**Kick-off: refrigerated cold beverage dispenser with two bowls**

Cafés, canteens and hotel breakfast rooms want to offer two still drinks, such as juice and iced tea, cold and on show, with guests serving themselves. We will build a countertop refrigerated dispenser with two bowls. Whether the bowls are separate or joined is open. Plan for 3,000 machines a year.

**Use**
- Each bowl holds at least 12 L, filled by hand from above.
- Both drinks stay at 5 °C or below in a 24 °C room. The machine must also run in a 32 °C kitchen.
- The drinks are stirred, and guests should see them moving. Staff must be able to stop the stirring of either drink.
- A guest serves with one hand, by pressing a cup against the lower half of a handle: at most 15 N, over at most 30 mm.
- Cups are up to 160 mm tall. A full bowl fills a 300 mL cup within 5 s.
- Everything that touches drink comes off by hand, without tools, for daily washing, or can be wiped in place.
- Drips and condensation must not reach the counter.

**Limits**
- At most 500 mm wide, 420 mm deep and 700 mm high, without the cord.
- At most 30 kg empty, as two people carry it.
- It stands with its back to a wall and at least 100 mm free on each side.
- Supply is 120 V, 60 Hz from a NEMA 5-15 outlet, at most 400 W.
- Filled, it stays upright on a 10° slope, the usual appliance test.
- No finger may reach the fan or live parts. Metal panels are earthed. Wetted materials suit food.

**Our shop**
We make small catering appliances. Assembly is by hand at benches, and this volume won't carry press tools for the cabinet.

# The design

**What the brief asks of the machine**

Two bowls of 12 L put at least 24 kg of drink on top of the cabinet, so it must be stiff and hard to tip. I estimate that the bowls gain about 110 W in a 24 °C room, and the cooling must beat that. The 160 mm cup lifts the outlets well above the counter, which leaves a tall space under the bowls.

**Machinery under the bowls**

A compressor behind the bowls would take 140 mm of the 420 mm depth. The cups already force the bowls up, so it goes underneath. With the bowl's underside at 306 mm, a 277 mm bowl and a 40 mm cover end at 623 mm.

Because the back faces a wall, air enters through the left grille and leaves through the right. A 150 mm fan pulls it through a filter and the condenser, then blows it over the compressor.

**One tub, divided**

Two separate tubs could be washed one at a time, but they need two covers and leave a gap where sweat collects between cold walls. I choose one clear tub with a middle wall that tapers from 6.8 to 2.2 mm for draft. The price is that both drinks must come out before either side is washed. Each side is about 201 × 311 × 262 mm, or 16.4 L; the cooling surface takes 1.1 L, which leaves more than 15 L.

**Getting cold into the drink**

A cold plate under the tub would keep the floor smooth. But 4 mm of plastic passes only about 50 W/m²K, so 0.11 m² of floor at 8 K difference gives 44 W. That loses to the 110 W gain.

Instead, a stainless dome stands up through each floor, 100 mm across and 142 mm into the drink. Side and top together wet 0.0525 m² on each. At an assumed 300 W/m²K and 8 K, two domes take 0.105 × 300 × 8 = 252 W.

A silicone lip, bent aside by 1 mm, seals the floor on each dome. The drink presses it on, and the empty tub still lifts off.

**One compressor for two drinks**

Two circuits would allow two temperatures, but a second compressor adds 8.5 kg to about 26 kg and breaks the 30 kg limit. One 1/5 hp unit feeds both dome coils in series. A single thermostat feels the line between them, so it answers to both drinks, and neither can be set alone. Cold copper is lagged.

**Stirring without a shaft seal**

A slow paddle would stir, but guests would hardly see it. A small pump sends each drink up a tube to spray under the cover. At 1,550 rpm the 50 mm impeller's rim runs at 4.1 m/s, worth v²/2g = 0.84 m of head, against a tube about 0.26 m tall.

A driven shaft through the floor would need a seal that wears above live motors. A magnet under the deck turns one in the impeller instead, across 8.5 mm: 1 mm of air, the 3 mm deck, a 0.3 mm gap, the 2 mm well floor, 1 mm of running clearance and the impeller's 1.2 mm cap. Ribs under the deck carry the motors and help to hold this gap.

The pump housing turns by hand into a bayonet, because 0.1 bar under its 74 mm skirt lifts it with about 43 N. A straight-pull mould can't form the bayonet's lugs in the tub, so they sit on a ring welded into the floor. Three switches serve left spray, cooling and right spray.

**A tap with one wetted piece**

A piston tap has sliding seals and corners to clean. A soft silicone tube, pinched flat by the handle, has neither. The spring gives 22.8 N at a 25 mm arm, so the edge, 32.3 mm above the pivot, presses with 17.6 N. I estimate that 15 N seals.

At full stroke, 12°, a ribbed cross behind the paddle meets the front panel. The edge then stands 9.2 mm from its anvil and still squeezes the 11 mm tube a little. The spring rocks on round edges at both ends, since its moving end drops 4 mm. Two thumb screws release the valve with its handle. Off the machine the handle swings on to 17°, where the edge stands 11.7 mm from the anvil and the tube passes freely.

**Drips and sweat**

A bevel under each side of the tub leads its sweat into a pan moulded in the deck. The pan drains into the drip tray, which slides out on two rails.

**Materials and making at 3,000 a year**

- Tub, cover and pump housings: injection-moulded copolyester, clear and straight to pull.
- Deck and side panels: flame-retardant ABS. Moulding gives them bosses, ribs and recesses in one piece. Handles, valve bodies, grilles, tray and cup rest are plain ABS.
- Domes: 0.8 mm stainless 304. The blank is about 294 mm for a 100 mm cup, a ratio of 2.9, so they are deep drawn three times with an anneal before each redraw.
- Cabinet sheet: laser cut and folded, without press tools; stainless for the panels, galvanised for the base and brackets.
- Lines and coils: bent copper with lapped sockets for brazing.

Compressor, motors, fan, thermostat, switches, magnets, drier, O-rings and fasteners are bought.

**Order of assembly**

Legs, rails with their pads, condenser, shroud, fan and compressor go on the base. The refrigerant circuit is brazed and tested in the open, with the domes in a jig; foam plugs and lagging follow. The sides go on, and the deck, built up on a bench with motors, thermostat and switches, is lowered over the domes and screwed down. Cover plate, front and valves follow. The cabinet is wired, evacuated and charged before the back closes it, then filter and grilles go on. Last come the tub with its seals, the pinch tubes, pumps, cover, tray and cup rest.

**Check against the brief**

- **Capacity:** met, more than 15 L a side.
- **5 °C at 24 °C:** to be tested. Domes only 82 mm into the drink would hold it at 4 to 7 °C, depending on how briskly it washes them, and most of that is too warm. The room gives 110 W over 19 K, or 5.8 W/K. At 7 °C that is 98 W, which such domes at −3 °C take up over 10 K, or 9.8 W/K. Domes 142 mm into the drink take 9.8 × 0.0525/0.0336 = 15.3 W/K, so even this slow drink settles at (5.8 × 24 − 15.3 × 3)/(5.8 + 15.3) = 4.4 °C. Filled at 24 °C, 30 kg needs 2.4 MJ, over two and a half hours at 252 W even before the room's heat and the compressor's own limit are counted.
- **32 °C kitchen:** to be tested. Some warm air returns round the condenser's edge, and condensing may reach about 65 °C. Before release, the compressor's data must show that it bears this and draws no more than the 330 W that fan and pumps leave it; otherwise that edge needs a seal.
- **Stirring:** visible and switched for each side; the spray pattern is to be tested.
- **Handle force:** to be tested. The spring's moment peaks near 0.66 N m, which asks 5 to 9 N on the lower half. The rim of a 160 mm cup standing upright can touch above that half, 51 mm below the pivot, and needs 0.66/0.051 = 13 N there. A spring that pinched with 25 N would peak at 1.05 N m and ask about 21 N, so this one is softer and leaves 17.6 N to seal. Both need a test: the pivot's friction adds to the 13 N, and the 15 N that seals is only an estimate.
- **Handle travel:** met as drawn, but barely. It is 20 mm at the window's sill, 25 mm at the label and 29 mm at the foot, against 30 mm. A front panel about 0.6 mm too far back would use up the rest, so its position needs a tolerance, or the cross must be longer. A stroke of 17°, which lets the tube hang free, would take 41 mm at the foot, so the stop ends it at 12°, or 41 × 12/17 = 29 mm.
- **Cup height:** met, 181 mm under the outlet.
- **Filling:** met by calculation, to be tested with the tube squeezed at 12°. A 0.34 m head through the 7 mm throat gives about 85 mL/s after losses, so 300 mL takes 3.5 s. The edge leaves the tube's bore 9.2 − 3 = 6.2 mm high, or about 48 mm² against the throat's 38 mm², so the throat still sets the flow.
- **Washing:** met with the valves off, when the tubes pass freely. At 12° a fitted valve squeezes its tube, so threading it back by hand there is to be tested. The domes are wiped in place.
- **Drips and sweat:** path provided, to be tested in damp air.
- **Size:** met, 446 mm wide over the grille screws, 371 mm deep and 623 mm high.
- **Mass:** about 26 kg estimated, to be weighed.
- **Power:** met at the rated inputs. Compressor 250 W, fan 20 W and pumps 50 W make 320 W; the machine is rated at 350 W.
- **10° slope:** to be tested. On the legs alone I estimate 11° forward, or 10° once the side panels give, so there is no real margin. Bare rails would hang 5 mm above the counter, and the full machine could lurch towards a guest before they caught it. A rubber pad under each rail's front end, 96 mm ahead of the legs, closes that gap, so the rails carry from the start.
- **Fingers and earth:** met as laid out. The grille slots are 7.5 mm high, too narrow for the 12 mm test finger, and walls close off the valve openings. Panels are earthed through their screws; continuity is tested on every machine.
- **Food contact:** the drink meets copolyester, silicone, polypropylene and stainless 304; their food grades are to be confirmed.

The softer spring also spares the handle's fork. At 1.05 N m it would see an estimated 13 MPa at every cup, against about 14 MPa that ABS bears for good; at 0.66 N m it sees 13 × 0.66/1.05 = 8 MPa.

Two weak spots remain open. The side panels carry the deck but have no seat below, so their four lower screws take the load, about 320 N from the full tub alone. The sides need a ledge that rests on the base's flange, or a sum that shows the ABS round the screws won't creep. The deck may sag and widen the magnet gap to 9 or 10 mm. At 8.5 mm I estimate that the magnets slip near 0.06 N m, and the impeller takes about 0.016 N m. The slip torque at 10 mm is still to be measured; if it falls short, the deck's ribs must be deeper.

design.py (build123d, millimetres) builds the pieces and their assembly, and ends with product, the parts list, where each made piece names the folder of its shop programs. Its other words: bodies: what moves as one, the first standing still; joins: how the copies of a body hold; joints: a tree, each at 0 in the pose drawn; loose: taken away before the rest moves; stops: copies that meet at the end of a range; springs: their two ends; cables: drawn only; order: each copy with the way it comes from, and how far; show: about six seconds of the product at work; comes_out: pulls right out; in_place: wound, tied or threaded where it sits; carries: the load of its use; yearly: how many are made in a year; spec: the ratings, loads, sizes and flows of such a product; turn: leaves its place by turning. Part 1 of 3:

FILE: design.py
"""Refrigerated twin beverage dispenser: a divided bowl with spray pumps and pinch valves on a cooling cabinet."""

import math

from build123d import *


DRAFT, FINE_DRAFT = 1, 0.6
PANEL_T, STEEL_T, DOME_T, BRACKET_T = 1.2, 1.5, 0.8, 2  # sheet for the panels, the chassis, the domes and the fan's bracket
CLEAR_D, PILOT_D, BOSS_D = 4.5, 3.2, 8.5  # for 4.2 mm (No. 8) tapping screws
WASHER_T = 0.5  # serrated, M4
ON_END = (Align.CENTER, Align.CENTER, Align.MIN)

# Cabinet
HALF_WIDTH, SIDE_T, SIDE_WALL = 207, 13, 3
SIDE_BOTTOM, SIDE_TOP, SIDE_FRONT, SIDE_BACK = 26, 282, -133, 135
FRONT_LEAN, BACK_LEAN = 10, 3.5
OPENING = (9, 12, 34, 255)  # for the grille: border at the front and back, bottom, top
SLOT_TOP, SLOT_BACK, SLOT_ROWS, SLOT_PITCH, BAR_PITCH, BARS = 242, 96, 18, 11.7, 24.5, 7
GRILLE_TABS, TAB_W, GRILLE_SCREW = (80, 210), 16, (108.5, 150)
FILTER_EDGE, FILTER_T, FILTER_R = (12, 15, 47.2, 252), 8, 2
SIDE_LOW_SCREWS, SIDE_TOP_SCREWS = [(-55, 43), (70, 43)], [(-105, 268), (100, 268)]
BASE_Z, BASE_FRONT, BASE_BACK = 8, -92, 96
FLOOR_Z = BASE_Z + STEEL_T
KICK_Y, KICK_Z, STEP_Z, BACK_TOP = -86, 68, 32, 268  # bends of the front and back panels
PANEL_SCREW_X, LOW_SCREW_Z, TOP_SCREW_Z = 190, 20, 237
LEGS = [(x, y) for x in (-175, 175) for y in (BASE_FRONT + 10, BASE_BACK - 10)]
RAIL_X, RAIL_W, RAIL_T, RAIL_ENDS, RAIL_SCREWS = 110, 32, 3, (-190, -30), (-70, -42)
RAIL_PAD_D, RAIL_PAD_Y = 20, -178

# Drip tray and cup rest
TRAY_Z, TRAY_H, TRAY_BACK_H, TRAY_WALL, TRAY_FLARE = 12, 25, 37, 2.5, 9
TRAY_FRONT, TRAY_BACK, TRAY_HALF_FRONT, TRAY_HALF_BACK = -216, -95.1, 182, 201
TRAY_RIM = [(-260, TRAY_H), (TRAY_BACK - 5, TRAY_H), (TRAY_BACK - 3, TRAY_BACK_H), (-260, TRAY_BACK_H)]
LEDGE_H, REST_RIBS, REST_SLOTS, REST_PITCH, REST_HALF = 19, (-92, 0, 92), 11, 10, 172

# Deck
DECK_Z, DECK_TOP, DECK_WALL, SKIRT_Z, CHEEK_Z = 290, 295, 3, 258, 245
CEILING = DECK_Z - DECK_WALL
FASCIA_Y, FASCIA_LEAN, FASCIA_Z, FIELD_DEPTH = -178, 24, 274.5, 1.3
SWITCH_XS, SWITCH_DROP, SWITCH_BODY, ROCKER_SWING = (-56, 0, 56), 2.5, (29, 14), 14
PLATE_Z, PLATE_SCREWS, DRAIN = 247.3, [(x, -131) for x in (-166, -28, 28, 166)], (0, -132)
PLATE_TOP = PLATE_Z + STEEL_T
HANGER_Z = 274  # ends of the bosses for motors and thermostat
RIB_YS, RIB_Z, RIB_T = (-88, -20), 262, 2.2

# Bowl and cover; rows are (height, half width, front, back)
BOWL_Z, BOWL_WALL, RIM_Z, BOWL_H = 306, 4, 266, 277
TUB_ROWS = [(0, 205, -130, 129), (270, 210, -199, 151)]
DRIP_X, DRIP_ANGLE = 199, 35  # a bevel under each side leads its sweat well into the deck's pan
BAY_ROWS = [(z, 196 + z / 60, front, 0) for z, front in ((0, -167), (99, -169), (270, -201))]
RIM, FOOT, DIVIDER_ROOT = (213, -203, 154), (193, -166, 121), 6.8
SPRUE_X, SPRUE_D, SPRUE_DRILL, SPRUE_GAP = 15, 6.5, 8, 1
COVER_WALL, COVER_EDGE, RIDGE_H, RIDGE_HALF, RIDGE_Y = 3.5, 10, 40, 182, -111

# Valves
SPOUT_X, SPOUT_Y, SPOUT_D, SPOUT_BORE, SPOUT_L = 108, -151, 17, 13, 11
SPOUT_GASKET_BORE, SPOUT_GASKET_D, SPOUT_GASKET_T = 16, 24, 4
TUBE_D, TUBE_BORE, THROAT_D, OUTLET_Z = 11, 8, 7, 221
PIVOT_Y, PIVOT_Z, PIVOT_D, PIVOT_HOLE = -139, 251, 4, 4.3
HANDLE_LEAN, HANDLE_SWING, HANDLE_WALL, HEAD_HALF = 2, 12, 2.5, 15
STOP_Z, STOP_W = -118, 24  # of the cross behind the paddle, from the pivot
PADDLE_FRONT, PADDLE_BACK, BAR_Z = 1, 10, -15.2  # from the pivot
ROOT_R = 4  # blends the fork into the paddle, where every cup bends it most
PINCH_UP, PINCH_TIP, HEAD_FRONT, SPRING_UP = 32.3, -10, -17.7, 20.5  # from the pivot
ANVIL_Y, SEAT_Y, SEAT_Z, VALVE_BACK, VALVE_TOP, VALVE_HALF = -6.3, -43, 15, 9, 35.7, 18.3  # of the valve body, from the pivot
THUMB_X, THUMB_Y, EAR_T, INSERT_D, INSERT_L = 24.5, -13, 3, 5, 8
SPRING_WIRE, SPRING_D, SPRING_COILS, SPRING_FREE = 1.4, 14, 7, 31.5
KNIFE_R, PEG_L = 1.2, 5.5  # of the spring's two seats

# Pumps
PUMP_X, PUMP_Y, WELL_D, WELL_Z, WELL_DEPTH = 85, -55, 74.5, 292.3, 17.7
MAGNET_D, MAGNET_BORE, MAGNET_T, MAGNET_Z = 45, 20, 6, 2.2
IMPELLER_D, IMPELLER_BORE, VANES, CAP_BORE, CAP_OUTSIDE, CAP_T = 50, 4.2, 6, 16.5, 47.5, 1.2
DIMPLE_X, DIMPLE_D, DIMPLE_DEPTH = 16, 4, 0.4
PIN_D, THRUST_Z, CLIP_Z, CLIP_WIRE, CLIP_HOLE = 4, 3.5, 28, 1.2, 1.4
PIN_PROFILE = [(0, 1.5), (3.3, 1.5), (3.6, 1.8), (3.6, THRUST_Z), (PIN_D / 2, THRUST_Z), (PIN_D / 2, 32.1), (1.6, 32.5), (0, 32.5)]
HOUSING_D, HOUSING_WALL, SKIRT_END, OUTLET_R, RING_Z, RING_GROOVE, GROOVE_D = 82, 2.5, 5, 26, 11, 3.4, 70.4
LOCK_BORE, LOCK_D, LOCK_SEAT, LUGS, LUG_START, LUG_W, LOCK_TURN = 91, 96, 1, 3, 30, 14, 40
WELD_RIDGE, WELD_SHEAR = 0.3, 0.2  # height of the lock ring's energy director; interference of the cap, on the diameter
SPRAY_D, SPRAY_WALL, SPRAY_R, SPRAY_CHAMFER, SOCKET_L, SOCKET_STEP = 14, 1.5, 45, 0.5, 20, 16.5
SPRAY_PATH = [(0, 0, 0), (0, 0, 70), (0, -45, 160), (0, -45, 260)]
MOTOR_Z, MOTOR_L, MOTOR_SCREW_X, EAR_X, SHAFT_D = 258, 56, 28, 55, 6
HUB_Z, HUB_D, HUB_H, HUB_FLANGE, SPIGOT_D, SPIGOT_H, SET_SCREW_Z = 264, 18, 16, 3, 19.8, 2, 6

# Evaporator
DOME_X, DOME_Y, DOME_D, NECK_H, CUP_D, DOME_H, FLANGE_D, DOME_SCREW_R = 105, 55, 105, 30, 100, 165, 143, 63.5
GASKET_HOLE, GASKET_FLANGE = 116, 2.5
COIL_D, COPPER_WALL, COIL_R, COIL_PITCH, COIL_TURNS, COIL_Z = 6.35, 0.75, 46, 7.5, 17, 313
LEAD_R, LEAD_OUT, TAIL_Z = 16, 10, 230
INLET_X, OUTLET_X = -LEAD_R, LEAD_R + LEAD_OUT  # the coil's tails, from the dome's middle
DOME_RING_Z, PLUG_BELOW, STAT_Y, STAT_EAR, STAT_SCREW_Z = 293.5, 6, 60, 29, 253

# Condenser, fan and compressor
FIN_X, FIN_Z, FIN_FRONT, FIN_T, FIN_PITCH, FINS = -175, 130, -63.4, 0.2, 2.4, 61
TUBE_PITCH, LEVELS, HAIRPIN_LEG, HAIRPIN_END, RETURN_LEG, SOCKET = 25, 8, 160, 93, 10, 7
FIN_W, FIN_H, FIN_L = 2 * TUBE_PITCH, LEVELS * TUBE_PITCH, (FINS - 1) * FIN_PITCH + FIN_T
FIN_BORE = COIL_D + 0.15  # the hairpins are laced loosely through collars and end plates, then expanded
PLATE_SLOT = FIN_BORE + 1  # takes up the scatter in a hairpin's pitch
TUBE_HOLES = [(side * TUBE_PITCH / 2, (level - (LEVELS - 1) / 2) * TUBE_PITCH) for level in range(LEVELS) for side in (-1, 1)]
END_PLATE_HOLES = [(x, FIN_Z - FLOOR_Z + z) for x, z in TUBE_HOLES]
END_PLATE_YS, FOOT_L, FOOT_HOLE, FOOT_PITCH = (FIN_FRONT - 0.1, FIN_FRONT + FIN_L + 0.1), 22, 13, 36
FAN_Y, FAN_Z, FAN_D, FAN_BLADES, FAN_BACK, FAN_SCREW_Z = 8, FIN_Z, 150, 5, -55, 25
SHROUD_X, SHROUD_DEPTH, SHROUD_PITCH = -128, 19.5, 110
COMPRESSOR, MOUNT_PITCH, MOUNT_H, SLEEVE_L = (75, 12), (170, 70), 12, 19
MOUNTS = [(COMPRESSOR[0] + i * MOUNT_PITCH[0] / 2, COMPRESSOR[1] + j * MOUNT_PITCH[1] / 2) for i in (-1, 1) for j in (-1, 1)]
TERMINALS, TERMINAL_PITCH = (-20, 50), 34  # on the fan's bracket, above the floor
EARTH, GLAND, FUSE, FUSE_L, FUSE_FLATS = (-45, 80), (-100, 70), (-60, 70), 30, 11  # away from the cold lines

# Refrigerant lines
HIGH_D, HIGH_R, LOW_D, LOW_R, CAP_D, CAP_WALL, CAP_R, CAP_TURNS = 4.76, 10, 7.94, 16, 2, 0.5, 20, 16.5
LINE_Y, STUB_Y, STUB_Z, DISCHARGE_X, DRIER_X, DRIER_Z, DRIER_L, CAP_LEAD = 109, 84, 135, 60, -106, 140, 70, 22
LOOP_Z, DISCHARGE_RISER, SUCTION_RISER, SUCTION_Y, LINK_Z = 60, 10, 182, 105, 202  # a loop in each line takes up the compressor's shake
WELL_TUBE_D, LAGGING_D, LINK_LAGGING_D, THIN_LAGGING_D = 4.76, 20, 26, 13
ROW_X, ROW_Z = FIN_X + TUBE_PITCH / 2, (LEVELS - 1) * TUBE_PITCH / 2
FEED_X, SUCTION_X = INLET_X - DOME_X, OUTLET_X + DOME_X
CAP_X, CAP_PITCH = DRIER_X + DRIER_L - SOCKET, (LINE_Y - DOME_Y) / CAP_TURNS
DISCHARGE_PATH = [(DISCHARGE_X, STUB_Y - SOCKET, STUB_Z), (DISCHARGE_X, LINE_Y, STUB_Z), (DISCHARGE_X, LINE_Y, LOOP_Z), (DISCHARGE_RISER, LINE_Y, LOOP_Z),
                  (DISCHARGE_RISER, LINE_Y, FIN_Z + ROW_Z), (ROW_X, LINE_Y, FIN_Z + ROW_Z), (ROW_X, HAIRPIN_END - SOCKET, FIN_Z + ROW_Z)]
LIQUID_PATH = [(ROW_X, HAIRPIN_END - SOCKET, FIN_Z - ROW_Z), (ROW_X, LINE_Y, FIN_Z - ROW_Z), (DRIER_X - 20, LINE_Y, FIN_Z - ROW_Z),
               (DRIER_X - 20, LINE_Y, DRIER_Z), (DRIER_X + SOCKET, LINE_Y, DRIER_Z)]
CAP_Z, CAP_RISE = DRIER_Z + 2 * CAP_R, 36  # the tail climbs at 45 degrees, over the fan's blades
CAP_TAIL = [(x, DOME_Y, z) for x, z in ((CAP_X + CAP_LEAD, CAP_Z), (FEED_X + CAP_RISE, CAP_Z), (FEED_X, CAP_Z + CAP_RISE), (FEED_X, TAIL_Z + 12))]
LINK_PATH = [(x, DOME_Y, z) for x, z in ((OUTLET_X - DOME_X, TAIL_Z + SOCKET), (OUTLET_X - DOME_X, LINK_Z), (INLET_X + DOME_X, LINK_Z), (INLET_X + DOME_X, TAIL_Z + SOCKET))]
SUCTION_PATH = [(SUCTION_X, STUB_Y - SOCKET, STUB_Z), *[(x, SUCTION_Y, z) for x, z in ((SUCTION_X, STUB_Z), (SUCTION_X, LOOP_Z), (SUCTION_RISER, LOOP_Z), (SUCTION_RISER, LINK_Z))],
                (SUCTION_RISER, DOME_Y, LINK_Z), (SUCTION_X, DOME_Y, LINK_Z), (SUCTION_X, DOME_Y, TAIL_Z + SOCKET)]
WELL_PATH = [(x, DOME_Y + y, LINK_Z + (LOW_D + WELL_TUBE_D) / 2) for x, y in ((-40, 0), (40, 0), (40, 25))]
LAGGING_TOP = CEILING - PLUG_BELOW


def tan(degrees):
    return math.tan(math.radians(degrees))


def both(x, y):
    return [(-x, y), (x, y)]


def side_front(z):
    return SIDE_FRONT + (SIDE_TOP - z) * tan(FRONT_LEAN)


def side_back(z):
    return SIDE_BACK - (SIDE_TOP - z) * tan(BACK_LEAN)


def front_y(z):
    """Middle of the front panel's sheet."""
    return KICK_Y - (z - KICK_Z) * tan(FRONT_LEAN) if z >= KICK_Z else BASE_FRONT - PANEL_T / 2


def back_y(z):
    """Middle of the back panel's sheet."""
    return side_back(z) - 3.6


def fascia_y(z):
    return FASCIA_Y - (DECK_TOP - z) * tan(FASCIA_LEAN)


def front_face(x, z):
    lean = FRONT_LEAN * (z > KICK_Z)
    return Pos(x, front_y(z), z) * Rot(90 + lean, 0, 0) * Pos(0, 0, PANEL_T / 2)


FASCIA = Pos(0, fascia_y(FASCIA_Z), FASCIA_Z) * Rot(90 - FASCIA_LEAN, 0, 0)
SWITCHES = [FASCIA * Pos(x, -SWITCH_DROP, -FIELD_DEPTH) for x in SWITCH_XS]
GLAND_SEAT, FUSE_SEAT = [Pos(x, back_y(z), z) * Rot(-90 - BACK_LEAN, 0, 0) * Pos(0, 0, PANEL_T / 2) for x, z in (GLAND, FUSE)]
DOME_SCREWS = [(DOME_SCREW_R * math.sin(math.radians(a)), -DOME_SCREW_R * math.cos(math.radians(a))) for a in (0, 120, 240)]
HANGERS = [*[(x + e, PUMP_Y) for x in (-PUMP_X, PUMP_X) for e in (-EAR_X, EAR_X)], (0, STAT_Y - STAT_EAR), (0, STAT_Y + STAT_EAR)]
FOOT_SCREWS = [*[(FIN_X + s * FOOT_PITCH / 2, y) for y in (END_PLATE_YS[0] + FOOT_HOLE, END_PLATE_YS[1] - FOOT_HOLE) for s in (-1, 1)],
               *[(x, FAN_Y + s * pitch / 2) for x, pitch in ((SHROUD_X - FOOT_HOLE, SHROUD_PITCH), (FAN_BACK + BRACKET_T + FOOT_HOLE, FOOT_PITCH)) for s in (-1, 1)]]
SEAT_KNIFE, HEAD_KNIFE = Vector(0, SEAT_Y + KNIFE_R, SEAT_Z), Vector(0, HEAD_FRONT - KNIFE_R, SPRING_UP).rotate(Axis.X, -HANDLE_LEAN)
SPRING_SEAT = Plane(SEAT_KNIFE, (1, 0, 0), HEAD_KNIFE - SEAT_KNIFE).offset(KNIFE_R).location  # from the pivot
SPRING_FITTED = round((HEAD_KNIFE - SEAT_KNIFE).length - 2 * KNIFE_R, 1)
THUMB_SCREWS = [(x + side, y + THUMB_Y) for x, y in both(SPOUT_X, PIVOT_Y) for side in (-THUMB_X, THUMB_X)]
RAIL_HOLES = [spot for y in RAIL_SCREWS for spot in both(RAIL_X, y)]


# Features that many pieces share

def plan(z, half, front, back, inset=0, radius=6):
    """A rounded rectangle at height z, centred across the product."""
    with BuildSketch(Plane.XY.offset(z)) as outline:
        with Locations((0, (front + back) / 2)):
            RectangleRounded(2 * (half - inset), back - front - 2 * inset, max(radius - inset, 1))
    return outline.sketch


def drafted(outline, amount, draft=DRAFT):
    """An outline drawn out along its normal, or against it, narrowing as it goes."""
    face = outline.face()
    plane = Plane(face.center(), z_dir=face.normal_at())
    body = Solid.extrude_taper(Face(plane.to_local_coords(face).outer_wire()), (0, 0, abs(amount)), draft)
    return plane.from_local_coords(body if amount > 0 else body.mirror(Plane.XY))


def rib(length, width, root, tip, draft=FINE_DRAFT):
    """A block that narrows from its root's height to its tip's."""
    return drafted(Face.make_rect(length, width, Plane.XY.offset(root)), tip - root, draft)


def slanted(body):
    return body.edges().filter_by(lambda edge: abs(edge.tangent_at().Z) > 0.01)


def hopper(rows, inset=0, radius=0):
    """A flat-sided body through rows of (height, half width, front, back), so far inside them."""
    with BuildPart() as body:
        with BuildSketch(Plane.YZ):
            Polygon(*[(back - inset, z) for z, _, _, back in rows], *[(front + inset, z) for z, _, front, _ in rows[::-1]], align=None)
        extrude(amount=250, both=True)
        with BuildSketch(Plane.XZ):
            Polygon(*[(half - inset, z) for z, half, _, _ in rows], *[(inset - half, z) for z, half, _, _ in rows[::-1]], align=None)
        extrude(amount=250, both=True, mode=Mode.INTERSECT)
        if radius > inset:
            fillet(slanted(body), radius - inset)
    return body.part


def boss(d, root, tip, draft=FINE_DRAFT):
    """A post, or a core pin, that narrows from its root's height to its tip's."""
    way = Plane((0, 0, root), z_dir=(0, 0, tip - root))
    return Solid.make_cone(d / 2, d / 2 - abs(tip - root) * tan(draft), abs(tip - root), way)


def turned(*profile):
    """A body of revolution from (radius, height) corners."""
    with BuildPart() as body:
        with BuildSketch(Plane.XZ):
            Polygon(*profile, align=None)
        revolve()
    return body.part


def ring(bore, outside, height):
    return turned((bore / 2, 0), (outside / 2, 0), (outside / 2, height), (bore / 2, height))


def folded(plane, middle, thickness, width):
    """A sheet folded along its middle line; the inside radius is one thickness."""
    with BuildPart() as sheet:
        with BuildSketch(plane):
            with BuildLine():
                FilletPolyline(*middle, radius=1.5 * thickness)
            trace(line_width=thickness)
        extrude(amount=width / 2, both=True)
    return sheet.part


def tube_along(path, d, wall):
    with BuildPart() as tube:
        with BuildSketch(Plane(path @ 0, z_dir=path % 0)):
            Circle(d / 2)
            if wall < d / 2:
                Circle(d / 2 - wall, mode=Mode.SUBTRACT)
        sweep(path=path)
    return tube.part


def bent_tube(corners, d, wall, radius):
    with BuildLine() as path:
        FilletPolyline(*corners, radius=radius)
    return tube_along(path.wire(), d, wall)


def u_tube(leg, d):
    """Two legs along y, one tube pitch apart, with the bend at y > 0."""
    r = TUBE_PITCH / 2
    with BuildLine() as path:
        Line((-r, -leg), (-r, 0))
        ThreePointArc((-r, 0), (0, r), (r, 0))
        Line((r, 0), (r, -leg))
    return tube_along(path.wire(), d, COPPER_WALL)


# Bowl, cover and seals

def bowl_body(inset):
    """The tub and its front bay, so far inside their outer faces."""
    with BuildPart() as body:
        for rows in (TUB_ROWS, BAY_ROWS):
            add(hopper(rows, inset, 5))
        for side in (-1, 1):
            split(bisect_by=Plane((side * (DRIP_X - inset), 0, 0), z_dir=(-side, 0, tan(DRIP_ANGLE))))
    return body.part

def make_bowl():
    stand, well, step = DECK_Z - BOWL_Z, WELL_Z - BOWL_Z, RIM_Z + BOWL_WALL
    with BuildPart() as bowl:
        add(bowl_body(0))
        with BuildPart(mode=Mode.SUBTRACT):  # seam along the divider
            Box(2, 500, RIM_Z, align=ON_END)
            with Locations((0, 0, 1)):
                add(bowl_body(1), mode=Mode.SUBTRACT)
        add(drafted(plan(BOWL_H, *RIM), RIM_Z - BOWL_H))
        with BuildPart(mode=Mode.SUBTRACT):
            add(bowl_body(BOWL_WALL))
            split(bisect_by=Plane.XY.offset(BOWL_WALL))
            add(rib(DIVIDER_ROOT, 400, BOWL_WALL, step, 0.5), mode=Mode.SUBTRACT)  # divider, 2.2 thick at its top
            add(drafted(plan(BOWL_H, *RIM, BOWL_WALL), step - BOWL_H))
        with BuildPart():  # foot
            add(drafted(plan(0, *FOOT), stand))
            extrude(plan(stand, *FOOT, 2.5), -stand, taper=FINE_DRAFT, mode=Mode.SUBTRACT)
            add(rib(2.4, 400, stand, 0), mode=Mode.SUBTRACT)  # the seam runs on through it
            with PolarLocations(0, 2, 0, 180), GridLocations(200, 0, 2, 1):  # weep notches
                add(rib(24, 420, stand, stand + 4), mode=Mode.SUBTRACT)
            with Locations((SPRUE_X, 0)):  # stub of the sprue, drilled back clear of the deck, so that the bowl stands on its foot
                add(boss(SPRUE_D, 0, stand + SPRUE_GAP))
                with Locations((0, 0, stand + SPRUE_GAP)):
                    Cone(SPRUE_DRILL / 2, 0, SPRUE_DRILL / 2 / tan(118 / 2), align=ON_END, mode=Mode.SUBTRACT)
        with Locations(*both(PUMP_X, PUMP_Y)):  # pump wells
            add(boss(WELL_D + 7, 0, well - 2))
            add(boss(WELL_D + 0.15, BOWL_WALL, well), mode=Mode.SUBTRACT)
            add(boss(WELL_D + 2, BOWL_WALL, BOWL_WALL - 3, 25), mode=Mode.SUBTRACT)  # lead-in for the O-ring
            add(Pos(0, 0, BOWL_WALL - LOCK_SEAT) * ring(LOCK_BORE - 0.1, LOCK_D + 0.1, LOCK_SEAT), mode=Mode.SUBTRACT)
        with Locations(*both(SPOUT_X, SPOUT_Y)):  # spouts
            add(boss(SPOUT_D, 0, -SPOUT_L))
            add(boss(SPOUT_BORE, BOWL_WALL, -SPOUT_L), mode=Mode.SUBTRACT)
        with Locations(*both(DOME_X, DOME_Y)):  # openings for the domes
            add(boss(GASKET_HOLE, BOWL_WALL, 0), mode=Mode.SUBTRACT)
    return bowl.part

def make_cover():
    under, lip, (half, front, back) = COVER_EDGE - COVER_WALL, -5, RIM
    with BuildPart() as cover:
        extrude(plan(0, *RIM, -1), COVER_EDGE, taper=DRAFT)
        add(hopper([(COVER_EDGE, half - 5, front + 5, back - 5), (RIDGE_H, RIDGE_HALF, RIDGE_Y - 1, RIDGE_Y + 1)]))
        extrude(plan(0, *RIM, 2), under, taper=DRAFT, mode=Mode.SUBTRACT)
        add(drafted(plan(under, *RIM, 4.4), lip - under))  # lip inside the bowl's rim
        with BuildPart(mode=Mode.SUBTRACT):
            add(hopper([(lip, half - 6.8, front + 6.8, back - 6.8), (under, half - 7, front + 7, back - 7),
                        (RIDGE_H - COVER_WALL, RIDGE_HALF - 2, RIDGE_Y - 1, RIDGE_Y + 1)]))
            with Locations(*both(6, 0)):  # drip ribs keep each drink on its side
                add(rib(2.6, 420, RIDGE_H, lip), mode=Mode.SUBTRACT)
    return cover.part


def make_bowl_gasket():
    """Drawn as moulded. Its lip points into the drink, which presses it on the dome; it bends aside, so the bowl lifts off with about 40 N"""
    lip, seat, low, top = DOME_D / 2 - 1, GASKET_HOLE / 2 + 0.3, -GASKET_FLANGE, BOWL_WALL + GASKET_FLANGE
    return turned((lip, BOWL_WALL), (lip + 3, low), (seat + 3, low), (seat + 3, 0.2), (seat, 0.2), (seat, BOWL_WALL - 0.2), (seat + 3, BOWL_WALL - 0.2),
                  (seat + 3, top), (seat - 1.8, top), (seat - 2, 0), (seat - 2.8, 0), (lip + 2.2, BOWL_WALL + 1), (lip, BOWL_WALL + 1))


def make_spout_gasket():
    """Stretched over the spout, and soft enough for the empty bowl to squeeze it by 30 %"""
    return ring(SPOUT_GASKET_BORE, SPOUT_GASKET_D, SPOUT_GASKET_T)


# Valves

def make_pinch_tube():
    """Its head's underside is at z = 0. Drawn round, as moulded, though the handle at rest pinches it flat"""
    end, stem, plug = OUTLET_Z - BOWL_Z - BOWL_WALL, TUBE_D / 2, SPOUT_BORE / 2 + 0.6
    return turned((THROAT_D / 2, 3), (8, 3), (9.5, 1.5), (9.5, 0), (plug, 0), (plug, -8), (stem, -12), (stem, end + 1),
                  (stem - 0.8, end), (TUBE_BORE / 2, end), (TUBE_BORE / 2, -8), (THROAT_D / 2, -3))


def shield(top, waist, bottom, inset=0):
    """The paddle's outline or its window, from three (half width, height) points, on its back face."""
    with BuildSketch(Plane.XZ.offset(-PADDLE_BACK)) as outline:
        with BuildLine():
            ThreePointArc(top, waist, bottom)
            mirror(about=Plane.YZ)
            Line(*both(*top))
            Line(*both(*bottom))
        make_face()
        fillet(outline.vertices(), 3.5)
        if inset:
            offset(amount=-inset)
    return outline.sketch


PADDLE, WINDOW = ((50.5, -8.5), (45, -75), (30.5, -140)), ((37.5, -22), (35, -60), (28.5, -96))
HEAD_SIDE = [(PADDLE_BACK, -11), (PADDLE_BACK, 1.5), (-10.5, 26), (-11, 34.2), (HEAD_FRONT, 34), (HEAD_FRONT, 13), (-14, 12.8), (-6, -8),
             (PADDLE_FRONT, PADDLE[0][1]), (PADDLE_FRONT, PADDLE[0][1] - ROOT_R)]  # every edge stays two pin diameters from the pivot
HANDLE_STOP = Plane(Rot(HANDLE_LEAN - HANDLE_SWING, 0, 0) * Pos(0, -PIVOT_Y, -PIVOT_Z) * front_face(0, 120))  # the front panel, at full stroke
VALVE_UNDERSIDE = [(-70, 4), (-34, 4), (-24, PLATE_Z - EAR_T - PIVOT_Z), (-3, PLATE_Z - EAR_T - PIVOT_Z), (-2.5, -4.5), (40, -4.5), (40, -40), (-70, -40)]
VALVE_STEP = [(-70, SEAT_Z + 5), (-33, SEAT_Z + 5), (-30, VALVE_TOP + 1), (-70, VALVE_TOP + 1)]  # room for the fascia
TO_BACK = Rot(-90, 0, 0)


def spring_seat():
    """On a wall at z = 0: a round knife edge, on which the spring rocks and so stays straight, and a cross that centres it"""
    with BuildPart() as seat:
        with BuildSketch(Plane.YZ):
            SlotOverall(4 * KNIFE_R, 2 * KNIFE_R, rotation=90)
        extrude(amount=SPRING_D / 2 + 1, both=True)
        with PolarLocations(0, 2, 0, 180):
            add(rib(SPRING_D - 2 * SPRING_WIRE - 1.4, 2.2, 0, PEG_L, 4))
    return seat.part


def make_handle():
    """Its pivot is the x axis. The pinch edge stands 2.6 from the anvil at rest, and 9.2 at full stroke. Off the machine it opens to 11.7, at 17 degrees, where the tube drops through."""
    depth, behind = PADDLE_BACK - PADDLE_FRONT, HEAD_FRONT + HANDLE_WALL
    with BuildPart() as handle:
        add(drafted(shield(*PADDLE), depth))
        add(drafted(shield(*PADDLE, HANDLE_WALL), depth - HANDLE_WALL), mode=Mode.SUBTRACT)
        with Locations((0, -depth, 0)):
            add(drafted(shield(*WINDOW, -HANDLE_WALL), -depth))
            add(drafted(shield(*WINDOW), -depth), mode=Mode.SUBTRACT)
        with Locations(*[Pos(0, 0, STOP_Z) * TO_BACK * Rot(0, 0, a) for a in (0, 90)]):  # a cross that ends the stroke on the front panel
            add(rib(STOP_W, 2.2, PADDLE_FRONT + 1, 2 * PADDLE_BACK + 2))
        split(bisect_by=HANDLE_STOP)
        with BuildSketch(Plane.XZ.offset(-PADDLE_FRONT)):  # field for the label
            with Locations((0, -119.5)):
                RectangleRounded(53, 26, 1.5)
        extrude(amount=-1.2, mode=Mode.SUBTRACT)
        with Locations(*[Pos(x, 0, BAR_Z) * TO_BACK * Rot(0, 0, 45 * (-1) ** k) for k, x in enumerate(range(-45, 46, 10)[1:-1])]):
            add(rib(13.5, 1.6, PADDLE_FRONT + 1, PADDLE_BACK))  # zigzag that stiffens the top bar against twist
        with Locations(*[Pos(x, 0, z) * TO_BACK for x, z in both(HEAD_HALF - 3, BAR_Z)]):  # a rib under each cheek of the fork
            add(rib(1.8, 11, PADDLE_FRONT + 1, PADDLE_BACK))
        with BuildPart():  # forked head round the pinch tube
            with BuildSketch(Plane.YZ) as cheek:
                Polygon(*HEAD_SIDE, align=None)
                fillet(cheek.vertices().sort_by_distance(HEAD_SIDE[-2])[0], ROOT_R)
            extrude(amount=HEAD_HALF, both=True)
            with Locations(TO_BACK):
                add(rib(2 * HEAD_HALF - 7.5, 100, PADDLE_BACK, behind), mode=Mode.SUBTRACT)
        with BuildSketch(Plane.YZ) as edge:  # round pinch edge
            Polygon((behind, PINCH_UP - 1.3), (PINCH_TIP, PINCH_UP - 1.1), (PINCH_TIP, PINCH_UP + 1.1), (behind, PINCH_UP + 1.3), align=None)
            fillet(edge.vertices().group_by(Axis.X)[-1], 0.9)
        extrude(amount=HEAD_HALF - 3, both=True)
        with Locations(Pos(0, HEAD_FRONT, SPRING_UP) * Rot(90, 0, 0)):
            add(spring_seat())
        Cylinder(PIVOT_D / 2, 2 * HEAD_HALF, rotation=(0, 90, 0), mode=Mode.SUBTRACT)
    return handle.part


def valve_room():
    """The inside of the valve body, open above, below and behind."""
    return Pos(0, SEAT_Y + 30) * rib(2 * HEAD_HALF + 1.4, 60, -8, VALVE_TOP, 0.5)


def make_valve_body():
    """Carries handle and spring, and comes off with them for washing by two thumb screws. The pivot is the x axis"""
    front, ear_top = SEAT_Y - 3, PLATE_Z - PIVOT_Z
    with BuildPart() as body:
        with Locations((0, (front + VALVE_BACK) / 2)):
            add(rib(2 * VALVE_HALF, VALVE_BACK - front, ear_top - EAR_T, VALVE_TOP, 0.5))
        add(drafted(plan(ear_top - EAR_T, THUMB_X + 8, THUMB_Y - 9, THUMB_Y + 9), EAR_T))
        add(valve_room(), mode=Mode.SUBTRACT)
        with Locations(Pos(0, SEAT_Y, SEAT_Z) * TO_BACK):
            add(spring_seat())
        with Locations((0, ANVIL_Y + 1.6)):  # anvil: a bar across the top, and a stem that keeps the outlet ahead of the paddle
            add(rib(2 * HEAD_HALF + 3, 3.2, VALVE_TOP, PINCH_UP - 5))
            add(rib(19, 3.2, VALVE_TOP, -3))
        with Locations((0, ANVIL_Y + 6)):
            add(rib(2 * HEAD_HALF + 3, 9, VALVE_TOP, VALVE_TOP - 2.5))
        with BuildSketch(Plane.YZ):
            Polygon(*VALVE_UNDERSIDE, align=None)
            Polygon(*VALVE_STEP, align=None)
            Circle(PIVOT_HOLE / 2)
        extrude(amount=THUMB_X + 10, both=True, mode=Mode.SUBTRACT)
        with Locations(*both(THUMB_X, THUMB_Y)):
            Hole(CLEAR_D / 2)
    return body.part


def make_spring():
    """It presses with 22.8 N (17.6 N at the pinch edge), and with 34 N at full stroke"""
    return ring(SPRING_D - 2 * SPRING_WIRE, SPRING_D, SPRING_FITTED)


# Spray pumps; z = 0 is the floor of the well

def housing_moulding():
    """The pump housing as it leaves its mould."""
    top, skirt = WELL_DEPTH + HOUSING_WALL, WELL_D - 0.5
    with BuildPart() as housing:
        add(turned((12, WELL_DEPTH), (12, top), (HOUSING_D / 2, top), (HOUSING_D / 2, WELL_DEPTH), (skirt / 2, WELL_DEPTH), (skirt / 2 - 0.3, SKIRT_END),
                   (skirt / 2 - 3.2, SKIRT_END), (skirt / 2 - 3.5, WELL_DEPTH)))
        with PolarLocations(LOCK_BORE / 2 - 4.5, LUGS, LUG_START):
            add(rib(7, LUG_W, WELL_DEPTH, top))
        add(boss(9, WELL_DEPTH, CLIP_Z))
        with PolarLocations(8.5, 3, 30):  # spokes across the eye
            add(rib(10, 2.4, WELL_DEPTH, top + 2))
        with Locations((0, OUTLET_R)):  # socket for the spray tube, which an O-ring 14 x 2 seals and grips
            add(boss(SPRAY_D + 7, top, top + SOCKET_L, DRAFT))
            add(boss(SPRAY_D + 3.3, top + SOCKET_L, top + SOCKET_STEP, DRAFT), mode=Mode.SUBTRACT)
            add(boss(SPRAY_D + 0.55, top + SOCKET_STEP, top), mode=Mode.SUBTRACT)
            add(boss(SPRAY_D - 2 * SPRAY_WALL, top, WELL_DEPTH, DRAFT), mode=Mode.SUBTRACT)
        with Locations(Rot(0, 0, 17) * Pos(0, 30.5)):  # cutwater
            add(rib(2, 8, WELL_DEPTH, SKIRT_END))
        add(boss(PIN_D + 0.35, CLIP_Z, WELL_DEPTH), mode=Mode.SUBTRACT)
    return housing.part


def make_pump_housing():
    """It plugs into the well, and its three tabs turn under the lugs of the lock ring. The groove is turned, so that no mould seam crosses it."""
    with BuildPart() as housing:
        add(housing_moulding())
        with Locations((0, 0, RING_Z - RING_GROOVE / 2)):  # an O-ring 70 x 2.5, squeezed by 17 %, keeps the housing from turning back
            add(ring(GROOVE_D, HOUSING_D, RING_GROOVE), mode=Mode.SUBTRACT)
    return housing.part


def make_lock_ring():
    """Welded into the bowl's floor, as a straight-pull bowl can't have the lugs itself. The drink's swirl turns the tabs against the stops"""
    foot, under, middle = WELL_DEPTH - LOCK_SEAT, WELL_DEPTH + HOUSING_WALL + 0.25, (LOCK_BORE + LOCK_D) / 4
    with BuildPart() as lock:
        add(turned((LOCK_BORE / 2, foot), (LOCK_D / 2, foot), (LOCK_D / 2 - 0.1, under + 2.5), (LOCK_BORE / 2 - 0.1, under + 2.5)))
        add(turned((middle - WELD_RIDGE * tan(30), foot), (middle, foot - WELD_RIDGE), (middle + WELD_RIDGE * tan(30), foot)))  # energy director of 60 degrees, which melts into the floor
        with PolarLocations(LOCK_BORE / 2 - 1.5, LUGS, LUG_START):
            with Locations((0, 1)):
                add(rib(5, LUG_W + 2, under + 2.5, under))
            with Locations((0, LUG_W / 2 + 1.4)):  # stop
                add(rib(5, 2.4, under + 2.5, WELL_DEPTH + 0.2))
    return lock.part


def make_magnet():
    return ring(MAGNET_BORE, MAGNET_D, MAGNET_T)


def make_impeller_cap():
    """Welded in all round at both edges, so that the drink never reaches the magnet. Each edge is a shear joint, whose interference melts away."""
    with BuildPart() as cap:
        add(ring(CAP_BORE - WELD_SHEAR, CAP_OUTSIDE + WELD_SHEAR, CAP_T))
        chamfer(cap.edges().group_by(Axis.Z)[-1], 0.3)
        with Locations((DIMPLE_X, 0)):  # sinks the gate's vestige, which would narrow the running gap
            add(boss(DIMPLE_D, 0, DIMPLE_DEPTH, 45), mode=Mode.SUBTRACT)
    return cap.part


def make_impeller():
    r, low, top = IMPELLER_D / 2, MAGNET_Z - CAP_T, MAGNET_Z + MAGNET_T + 2
    with BuildPart() as impeller:
        add(turned((IMPELLER_BORE / 2, THRUST_Z), (4.4, THRUST_Z), (4.5, top - 2), (6.85, top - 2), (7, low), (r, low), (r - 0.15, top),
                   (4.5, top), (4.4, WELL_DEPTH - 0.5), (IMPELLER_BORE / 2, WELL_DEPTH - 0.5)))
        with PolarLocations(16.5, VANES):
            add(rib(15, 1.8, top, WELL_DEPTH - 1.5))
        with Locations((0, 0, low)):
            add(ring(CAP_BORE, CAP_OUTSIDE, CAP_T), mode=Mode.SUBTRACT)
        with PolarLocations(MAGNET_BORE / 2 + 0.5, 3):  # under the cap; left by the pins that hold the magnet in the mould
            Cylinder(1, 2 * (MAGNET_Z + 1), mode=Mode.SUBTRACT)
        with Locations((0, 0, MAGNET_Z)):
            add(make_magnet(), mode=Mode.SUBTRACT)
    return impeller.part


def make_impeller_pin():
    """The cross hole takes an R-clip, which pulls out by hand."""
    with BuildPart() as pin:
        add(turned(*PIN_PROFILE))
        with Locations(Pos(0, 0, CLIP_Z + CLIP_WIRE / 2) * TO_BACK):
            Hole(CLIP_HOLE / 2)
    return pin.part


def make_spray_tube():
    """Its chamfered ends lead it into the O-ring."""
    with BuildPart() as tube:
        add(bent_tube(SPRAY_PATH, SPRAY_D, SPRAY_WALL, SPRAY_R))
        chamfer([end.outer_wire().edge() for end in tube.faces().filter_by(Plane.XY)], SPRAY_CHAMFER)
    return tube.part


def make_magnet_hub():
    neck = HUB_H - HUB_FLANGE
    with BuildPart() as hub:
        add(turned((0, 0), (HUB_D / 2, 0), (HUB_D / 2, neck), (MAGNET_D / 2, neck), (MAGNET_D / 2, HUB_H),
                   (SPIGOT_D / 2, HUB_H), (SPIGOT_D / 2, HUB_H + SPIGOT_H), (0, HUB_H + SPIGOT_H)))
        Hole(SHAFT_D / 2)
        with Locations(Pos(0, 0, SET_SCREW_Z) * TO_BACK):  # M4
            Cylinder(2, HUB_D, align=ON_END, mode=Mode.SUBTRACT)
    return hub.part


def make_motor_bracket():
    low, high = STEEL_T / 2, HANGER_Z - MOTOR_Z - STEEL_T / 2
    with BuildPart() as bracket:
        add(folded(Plane.XZ, [(-64, high), (-41, high), (-41, low), (41, low), (41, high), (64, high)], STEEL_T, 56))
        Hole(8)
        with Locations(*both(MOTOR_SCREW_X, 0), *both(EAR_X, 0)):
            Hole(CLEAR_D / 2)
    return bracket.part


# Deck

DECK_EDGE = [(-260, 265.5), (-133, CHEEK_Z), (-125, CHEEK_Z), (-124, SKIRT_Z), (200, SKIRT_Z), (200, 200), (-260, 200)]


def skirt_x(z):
    return HALF_WIDTH - (z - CHEEK_Z) * tan(FINE_DRAFT)


def deck_body(inset, top):
    rows = [(z, skirt_x(z), fascia_y(z) + 0.1 * inset, SIDE_BACK + (DECK_TOP - z) * tan(FINE_DRAFT)) for z in (CHEEK_Z - 1, top)]
    return hopper(rows, inset, 2)


def fascia_cuts(reach):
    """The sunken field of the fascia and its three switch windows, drawn straight forward by reach."""
    with BuildPart() as cuts:
        with BuildSketch(Plane(FASCIA).offset(-FIELD_DEPTH)):
            RectangleRounded(396, 27, 1.5)
            with Locations((-120, 0)):  # bar beside the badge field
                Rectangle(1.5, 27, mode=Mode.SUBTRACT)
        extrude(amount=reach, dir=(0, -1, 0))
        with BuildSketch(*[Plane(seat).offset((FIELD_DEPTH - DECK_WALL) / 2) for seat in SWITCHES]):
            Rectangle(SWITCH_BODY[0] + 0.2, SWITCH_BODY[1] + 1)
        extrude(amount=2, dir=(0, -1, 0), both=True)
    return cuts.part

def make_deck():
    collar = BOWL_Z - 0.7 * SPOUT_GASKET_T
    with BuildPart() as deck:
        add(deck_body(0, DECK_TOP))
        add(deck_body(DECK_WALL, CEILING), mode=Mode.SUBTRACT)
        add(drafted(plan(DECK_TOP, skirt_x(DECK_TOP), FASCIA_Y - 0.7, SIDE_BACK, 2.5, 2), DECK_Z - DECK_TOP), mode=Mode.SUBTRACT)  # condensate pan
        with BuildSketch(Plane.YZ):
            Polygon(*DECK_EDGE, align=None)
        extrude(amount=2 * HALF_WIDTH, both=True, mode=Mode.SUBTRACT)
        add(fascia_cuts(3), mode=Mode.SUBTRACT)
        with Locations(*[(0, y) for y in RIB_YS]):  # ribs carry the pump motors, so that the magnets keep their gap
            add(rib(2 * HALF_WIDTH - 4, RIB_T, CEILING, RIB_Z))
        for x, end in ((PUMP_X - EAR_X, SIDE_BACK - 1), (PUMP_X + EAR_X, RIB_YS[1])):
            with Locations(*both(x, (RIB_YS[0] + end) / 2)):
                add(rib(RIB_T, end - RIB_YS[0], CEILING, HANGER_Z + 1))
        for x, y in both(DOME_X, DOME_Y):  # collars and screw bosses for the domes
            with Locations((x, y)):
                add(boss(DOME_D + 8, DECK_Z, DECK_Z + 6))
                add(boss(DOME_D + 3.25, DECK_Z + 6, DOME_RING_Z - 1), mode=Mode.SUBTRACT)  # an O-ring 105 x 2 keeps condensate out of the cabinet
                add(boss(DOME_D + 1, DECK_Z + 6, CEILING), mode=Mode.SUBTRACT)
                add(boss(DOME_D + 5, CEILING, CEILING + 2.5, 45), mode=Mode.SUBTRACT)
                with Locations(*DOME_SCREWS):
                    add(boss(BOSS_D, DECK_Z, DECK_Z + 12))
                    add(boss(PILOT_D + 0.15, CEILING, CEILING + 13), mode=Mode.SUBTRACT)
        for x, y in both(SPOUT_X, SPOUT_Y):  # valve seats
            with Locations((x, y)):
                add(boss(SPOUT_D + 6, DECK_Z, collar))
                add(boss(SPOUT_D + 1.2, collar, CEILING), mode=Mode.SUBTRACT)
            with Locations((x, PIVOT_Y)):  # walls round the valve keep fingers and drink from the wiring
                with Locations(*both(VALVE_HALF + 1.9, -9.8)):
                    add(rib(2.6, 49.2, CEILING, PLATE_TOP))
                with Locations((0, VALVE_BACK + 4.8)):
                    add(rib(2 * VALVE_HALF + 4, 2.4, CEILING, PLATE_TOP))
        with BuildPart():  # these walls run on to the fascia
            with Locations(*[(x + side * (VALVE_HALF + 1.9), -183) for x in (-SPOUT_X, SPOUT_X) for side in (-1, 1)]):
                add(rib(2.6, 24, CEILING, SKIRT_Z))
            add(deck_body(DECK_WALL - 1, CEILING), mode=Mode.INTERSECT)
        with Locations(*THUMB_SCREWS):  # for brass inserts
            add(boss(2 * INSERT_D + 0.8, CEILING, PLATE_TOP))
            add(boss(INSERT_D, PLATE_TOP, CEILING - 0.2, 0.5), mode=Mode.SUBTRACT)
        for spots, end in ((HANGERS, HANGER_Z), (PLATE_SCREWS, PLATE_TOP)):
            with Locations(*spots):
                add(boss(BOSS_D, CEILING, end))
                add(boss(PILOT_D + 0.15, end, CEILING - 0.2), mode=Mode.SUBTRACT)
        with Locations(DRAIN):  # condensate drips from here into the tray
            add(boss(13, CEILING, CHEEK_Z))
            add(boss(9, CHEEK_Z, DECK_Z), mode=Mode.SUBTRACT)
        with Locations(*[spot for x in (20, 145) for spot in both(x, back_y(BACK_TOP) - 4.3)]):  # the back panel tucks in behind these
            add(rib(2.2, 6, CEILING, SKIRT_Z + 2))
        with Locations(*[Pos(0, y, z) * Rot(0, 90, 0) for y, z in SIDE_TOP_SCREWS]):
            Hole(CLEAR_D / 2)
    return deck.part


# Side panels and grilles: x runs to the back, y up, z outward

def side_corners(front, back, bottom, top, inset=0):
    low, high = bottom + inset, top - inset
    return [(side_back(high) - back - inset, high), (side_front(high) + front + inset, high),
            (side_front(low) + front + inset, low), (side_back(low) - back - inset, low)]


def side_outline(front, back, bottom, top, inset=0, z=0):
    with BuildSketch(Plane.XY.offset(z)) as outline:
        Polygon(*side_corners(front, back, bottom, top, inset), align=None)
        fillet(outline.vertices(), max(3 - inset, 1))
    return outline.sketch


FILTER_CORNERS = side_corners(*FILTER_EDGE) + [
    (GRILLE_SCREW[0] + x, GRILLE_SCREW[1] + z) for x, z in ((3.2, -5), (-4.5, -5), (-4.5, 5), (3.8, 5))]

TAB_SPOTS = [Pos(side_front(z) + OPENING[0], z) * Rot(0, 0, FRONT_LEAN) for z in GRILLE_TABS]


def tab_notches():
    with BuildPart() as notches:
        with Locations(*[spot * Pos(-1, 0) for spot in TAB_SPOTS]):
            add(rib(7, TAB_W + 3, 0, SIDE_WALL + 3, DRAFT))
    return notches.part


def make_right_side():
    edge, under = (0, 0, SIDE_BOTTOM, SIDE_TOP), SIDE_T - SIDE_WALL
    with BuildPart() as side:
        extrude(side_outline(*edge), SIDE_T, taper=DRAFT)
        fillet(side.edges().group_by(Axis.Z)[-1], 1.5)
        extrude(side_outline(*edge, 2.5), under, taper=DRAFT, mode=Mode.SUBTRACT)
        add(drafted(side_outline(*OPENING, -2.5, under), -under))
        add(drafted(side_outline(*OPENING, 0, SIDE_T), -under), mode=Mode.SUBTRACT)
        extrude(side_outline(22, 30, 54, 244), SIDE_WALL, mode=Mode.SUBTRACT)  # air window
        with Locations(Pos(side_back(264) - OPENING[1], 264, SIDE_T) * Rot(0, 0, -BACK_LEAN)):  # seam above the grille
            Box(1.5, 20, 1.4, mode=Mode.SUBTRACT)
        add(tab_notches(), mode=Mode.SUBTRACT)
        with Locations((0, SKIRT_Z - 1.4)):  # shelf under the deck's skirt
            add(rib(200, 3, under, -4))
        with Locations(Pos(back_y(144) - 2.1, 144) * Rot(0, 0, -BACK_LEAN)):  # the back panel's edge bears on this rib
            add(rib(2.4, 216, under, -12))
        with Locations(*SIDE_TOP_SCREWS):
            reach = skirt_x(SIDE_TOP_SCREWS[0][1]) - HALF_WIDTH
            add(boss(BOSS_D, under, reach))
            add(boss(PILOT_D + 0.1, reach, under + 0.8), mode=Mode.SUBTRACT)
        with Locations(GRILLE_SCREW):
            add(boss(BOSS_D, 0, -7))
            Hole(PILOT_D / 2)
        with Locations(*SIDE_LOW_SCREWS):
            Hole(CLEAR_D / 2)
    return side.part


def grille_slots(height):
    """Level slots, crossed by upright bars in all but the top two rows and the last."""
    slots = []
    for row in range(SLOT_ROWS):
        z = SLOT_TOP - row * SLOT_PITCH
        end = side_front(z) + 14
        bars = [SLOT_BACK - k * BAR_PITCH for k in range(1, BARS + 1) if 1 < row < SLOT_ROWS - 1]
        stops = [SLOT_BACK, *[y for y in bars if y > end + 7], end]
        slots += [Face.make_rect(back - front - 2.5, 7.5, Plane(((back + front) / 2, z, height))) for back, front in zip(stops, stops[1:])]
    return Sketch(slots)


def make_right_grille():
    under = SIDE_T - SIDE_WALL
    with BuildPart() as grille:
        extrude(side_outline(*OPENING, 0.7, under), SIDE_WALL)
        add(drafted(side_outline(*OPENING, 0.7, under), SIDE_WALL - under))
        extrude(side_outline(*OPENING, 2.7, SIDE_WALL), under - SIDE_WALL, taper=DRAFT, mode=Mode.SUBTRACT)
        extrude(grille_slots(under), SIDE_WALL, mode=Mode.SUBTRACT)
        with Locations(*[spot * Pos(-0.8, 0, SIDE_WALL) for spot in TAB_SPOTS]):  # tabs
            Box(5.4, TAB_W, 2.5, align=ON_END)
        with Locations(GRILLE_SCREW):
            add(boss(BOSS_D, under, SIDE_WALL))
            Hole(CLEAR_D / 2)
    return grille.part


def make_left_side():
    return mirror(make_right_side(), Plane.XY)


def make_left_grille():
    return mirror(make_right_grille(), Plane.XY)


def make_filter():
    """Open-cell foam, lightly squeezed behind the left grille"""
    with BuildPart() as pad:
        with BuildSketch() as outline:
            Polygon(*FILTER_CORNERS, align=None)
            fillet(outline.vertices(), FILTER_R)
        extrude(amount=FILTER_T)
    return pad.part


# Sheet metal of the cabinet

def make_base():
    z, half, middle = BASE_Z + STEEL_T / 2, HALF_WIDTH - STEEL_T / 2, (BASE_FRONT + BASE_BACK) / 2
    front, back = BASE_FRONT + STEEL_T / 2, BASE_BACK - STEEL_T / 2
    with BuildPart() as base:
        add(folded(Plane.XZ.offset(-middle), [(-half, 53), (-half, z), (half, z), (half, 53)], STEEL_T, BASE_BACK - BASE_FRONT - 8))
        add(folded(Plane.YZ, [(front, STEP_Z - 2), (front, z), (back, z), (back, STEP_Z - 2)], STEEL_T, 2 * HALF_WIDTH - 8))
        for spots, d in ((LEGS + MOUNTS, 6.6), (FOOT_SCREWS + [EARTH], CLEAR_D), (RAIL_HOLES, PILOT_D)):
            with Locations(*spots):
                Hole(d / 2)
        with Locations(*[Pos(0, y, z) * Rot(0, 90, 0) for y, z in SIDE_LOW_SCREWS],
                       *[Pos(x, 0, z) * TO_BACK for x, z in both(PANEL_SCREW_X, LOW_SCREW_Z)]):
            Hole(PILOT_D / 2)
    return base.part


def make_front_panel():
    with BuildPart() as panel:
        add(folded(Plane.YZ, [(front_y(z), z) for z in (BASE_Z + 2, KICK_Z - 7, KICK_Z, PLATE_Z - 1.5)], PANEL_T, 2 * HALF_WIDTH - 0.6))
        with Locations(*[front_face(*spot) for z in (LOW_SCREW_Z, TOP_SCREW_Z) for spot in both(PANEL_SCREW_X, z)]):
            Hole(CLEAR_D / 2, 2)
    return panel.part


def make_back_panel():
    """"""
    foot = BASE_BACK + PANEL_T / 2
    with BuildPart() as panel:
        add(folded(Plane.YZ, [(foot, LOW_SCREW_Z - 7), (foot, STEP_Z), *[(back_y(z), z) for z in (STEP_Z, BACK_TOP)]], PANEL_T, 2 * HALF_WIDTH - 10))
        with Locations(*[Pos(x, foot, z) * TO_BACK for x, z in both(PANEL_SCREW_X, LOW_SCREW_Z)]):
            Hole(CLEAR_D / 2, 2)
        with Locations(GLAND_SEAT):  # M16 cable gland
            Hole(8.25, 2)
        with BuildSketch(Plane(FUSE_SEAT)):  # M12 fuse holder, keyed by its flats
            Circle(6.25)
            Rectangle(FUSE_FLATS + 0.3, 14, mode=Mode.INTERSECT)
        extrude(amount=-2, mode=Mode.SUBTRACT)
        with Locations(Pos(0, back_y(STAT_SCREW_Z), STAT_SCREW_Z) * Rot(-90 - BACK_LEAN, 0, 0)):  # for a screwdriver, to set the thermostat
            Cylinder(4, 4, mode=Mode.SUBTRACT)
    return panel.part


def make_cover_plate():
    """Shuts the underside of the fascia; each valve comes out through its window"""
    z, lap = PLATE_Z + STEEL_T / 2, (PANEL_T + STEEL_T) / 2 / math.cos(math.radians(FRONT_LEAN))
    with BuildPart() as plate:
        add(folded(Plane.YZ, [(-189.3, 257), (-174, z), (front_y(z) + lap, z), (front_y(229) + lap, 229)], STEEL_T, 2 * HALF_WIDTH - 8))
        with BuildSketch(Plane.XY.offset(PLATE_Z)):
            with Locations(*both(SPOUT_X, PIVOT_Y + VALVE_BACK + 3.2)):
                RectangleRounded(2 * VALVE_HALF + 0.8, 70, 1, align=(Align.CENTER, Align.MAX))
            with Locations(*PLATE_SCREWS, *THUMB_SCREWS):
                Circle(CLEAR_D / 2)
            with Locations(DRAIN):
                Circle(6.5)
        extrude(amount=12, mode=Mode.SUBTRACT)
        with Locations(*[front_face(*spot) for spot in both(PANEL_SCREW_X, TOP_SCREW_Z)]):
            Hole(PILOT_D / 2, 3)
    return plate.part


def make_rail():
    """"""
    with BuildPart() as rail:
        with BuildSketch():
            with Locations((0, sum(RAIL_ENDS) / 2)):
                RectangleRounded(RAIL_W, RAIL_ENDS[1] - RAIL_ENDS[0], 5)
            with Locations(*[(0, y) for y in RAIL_SCREWS]):
                Circle(CLEAR_D / 2, mode=Mode.SUBTRACT)
        extrude(amount=RAIL_T)
    return rail.part


def make_rail_pad():
    """Fills the gap between rail and counter, so that the rail carries as soon as the machine leans forward"""
    return turned((0, 0), (RAIL_PAD_D / 2, 0), (RAIL_PAD_D / 2, BASE_Z - RAIL_T), (0, BASE_Z - RAIL_T))


# Drip tray and cup rest; z = 0 is the tray's underside

def tray_plan(z, inset, radius=2):
    inset += (TRAY_H - z) * tan(TRAY_FLARE)
    with BuildSketch(Plane.XY.offset(z)) as outline:
        Polygon(*both(TRAY_HALF_FRONT - inset, TRAY_FRONT + inset), *both(TRAY_HALF_BACK - inset, TRAY_BACK - inset)[::-1], align=None)
        fillet(outline.vertices(), radius)
    return outline.sketch


def tray_body(inset):
    return drafted(tray_plan(TRAY_BACK_H, inset, 9 - inset), inset - TRAY_BACK_H, TRAY_FLARE)


def make_drip_tray():
    rail_top = BASE_Z - TRAY_Z
    with BuildPart() as tray:
        add(tray_body(0))
        with BuildPart(mode=Mode.SUBTRACT):
            add(tray_body(TRAY_WALL))
            with Locations(*[(x, y) for x in (-160, -46, 46, 160) for y in (TRAY_FRONT, TRAY_BACK)]):  # ledges
                add(rib(2, 24, 0, LEDGE_H), mode=Mode.SUBTRACT)
        with BuildSketch(Plane.YZ):  # only the back stands above the rim
            Polygon(*TRAY_RIM, align=None)
        extrude(amount=HALF_WIDTH + 5, both=True, mode=Mode.SUBTRACT)
        with Locations(*both(RAIL_X, -145)):  # runner and guides for each rail
            add(rib(2, 90, 0, rail_top))
            with Locations(*both(RAIL_W / 2 + 1.6, 0)):
                add(rib(2, 90, 0, rail_top - RAIL_T))
    return tray.part
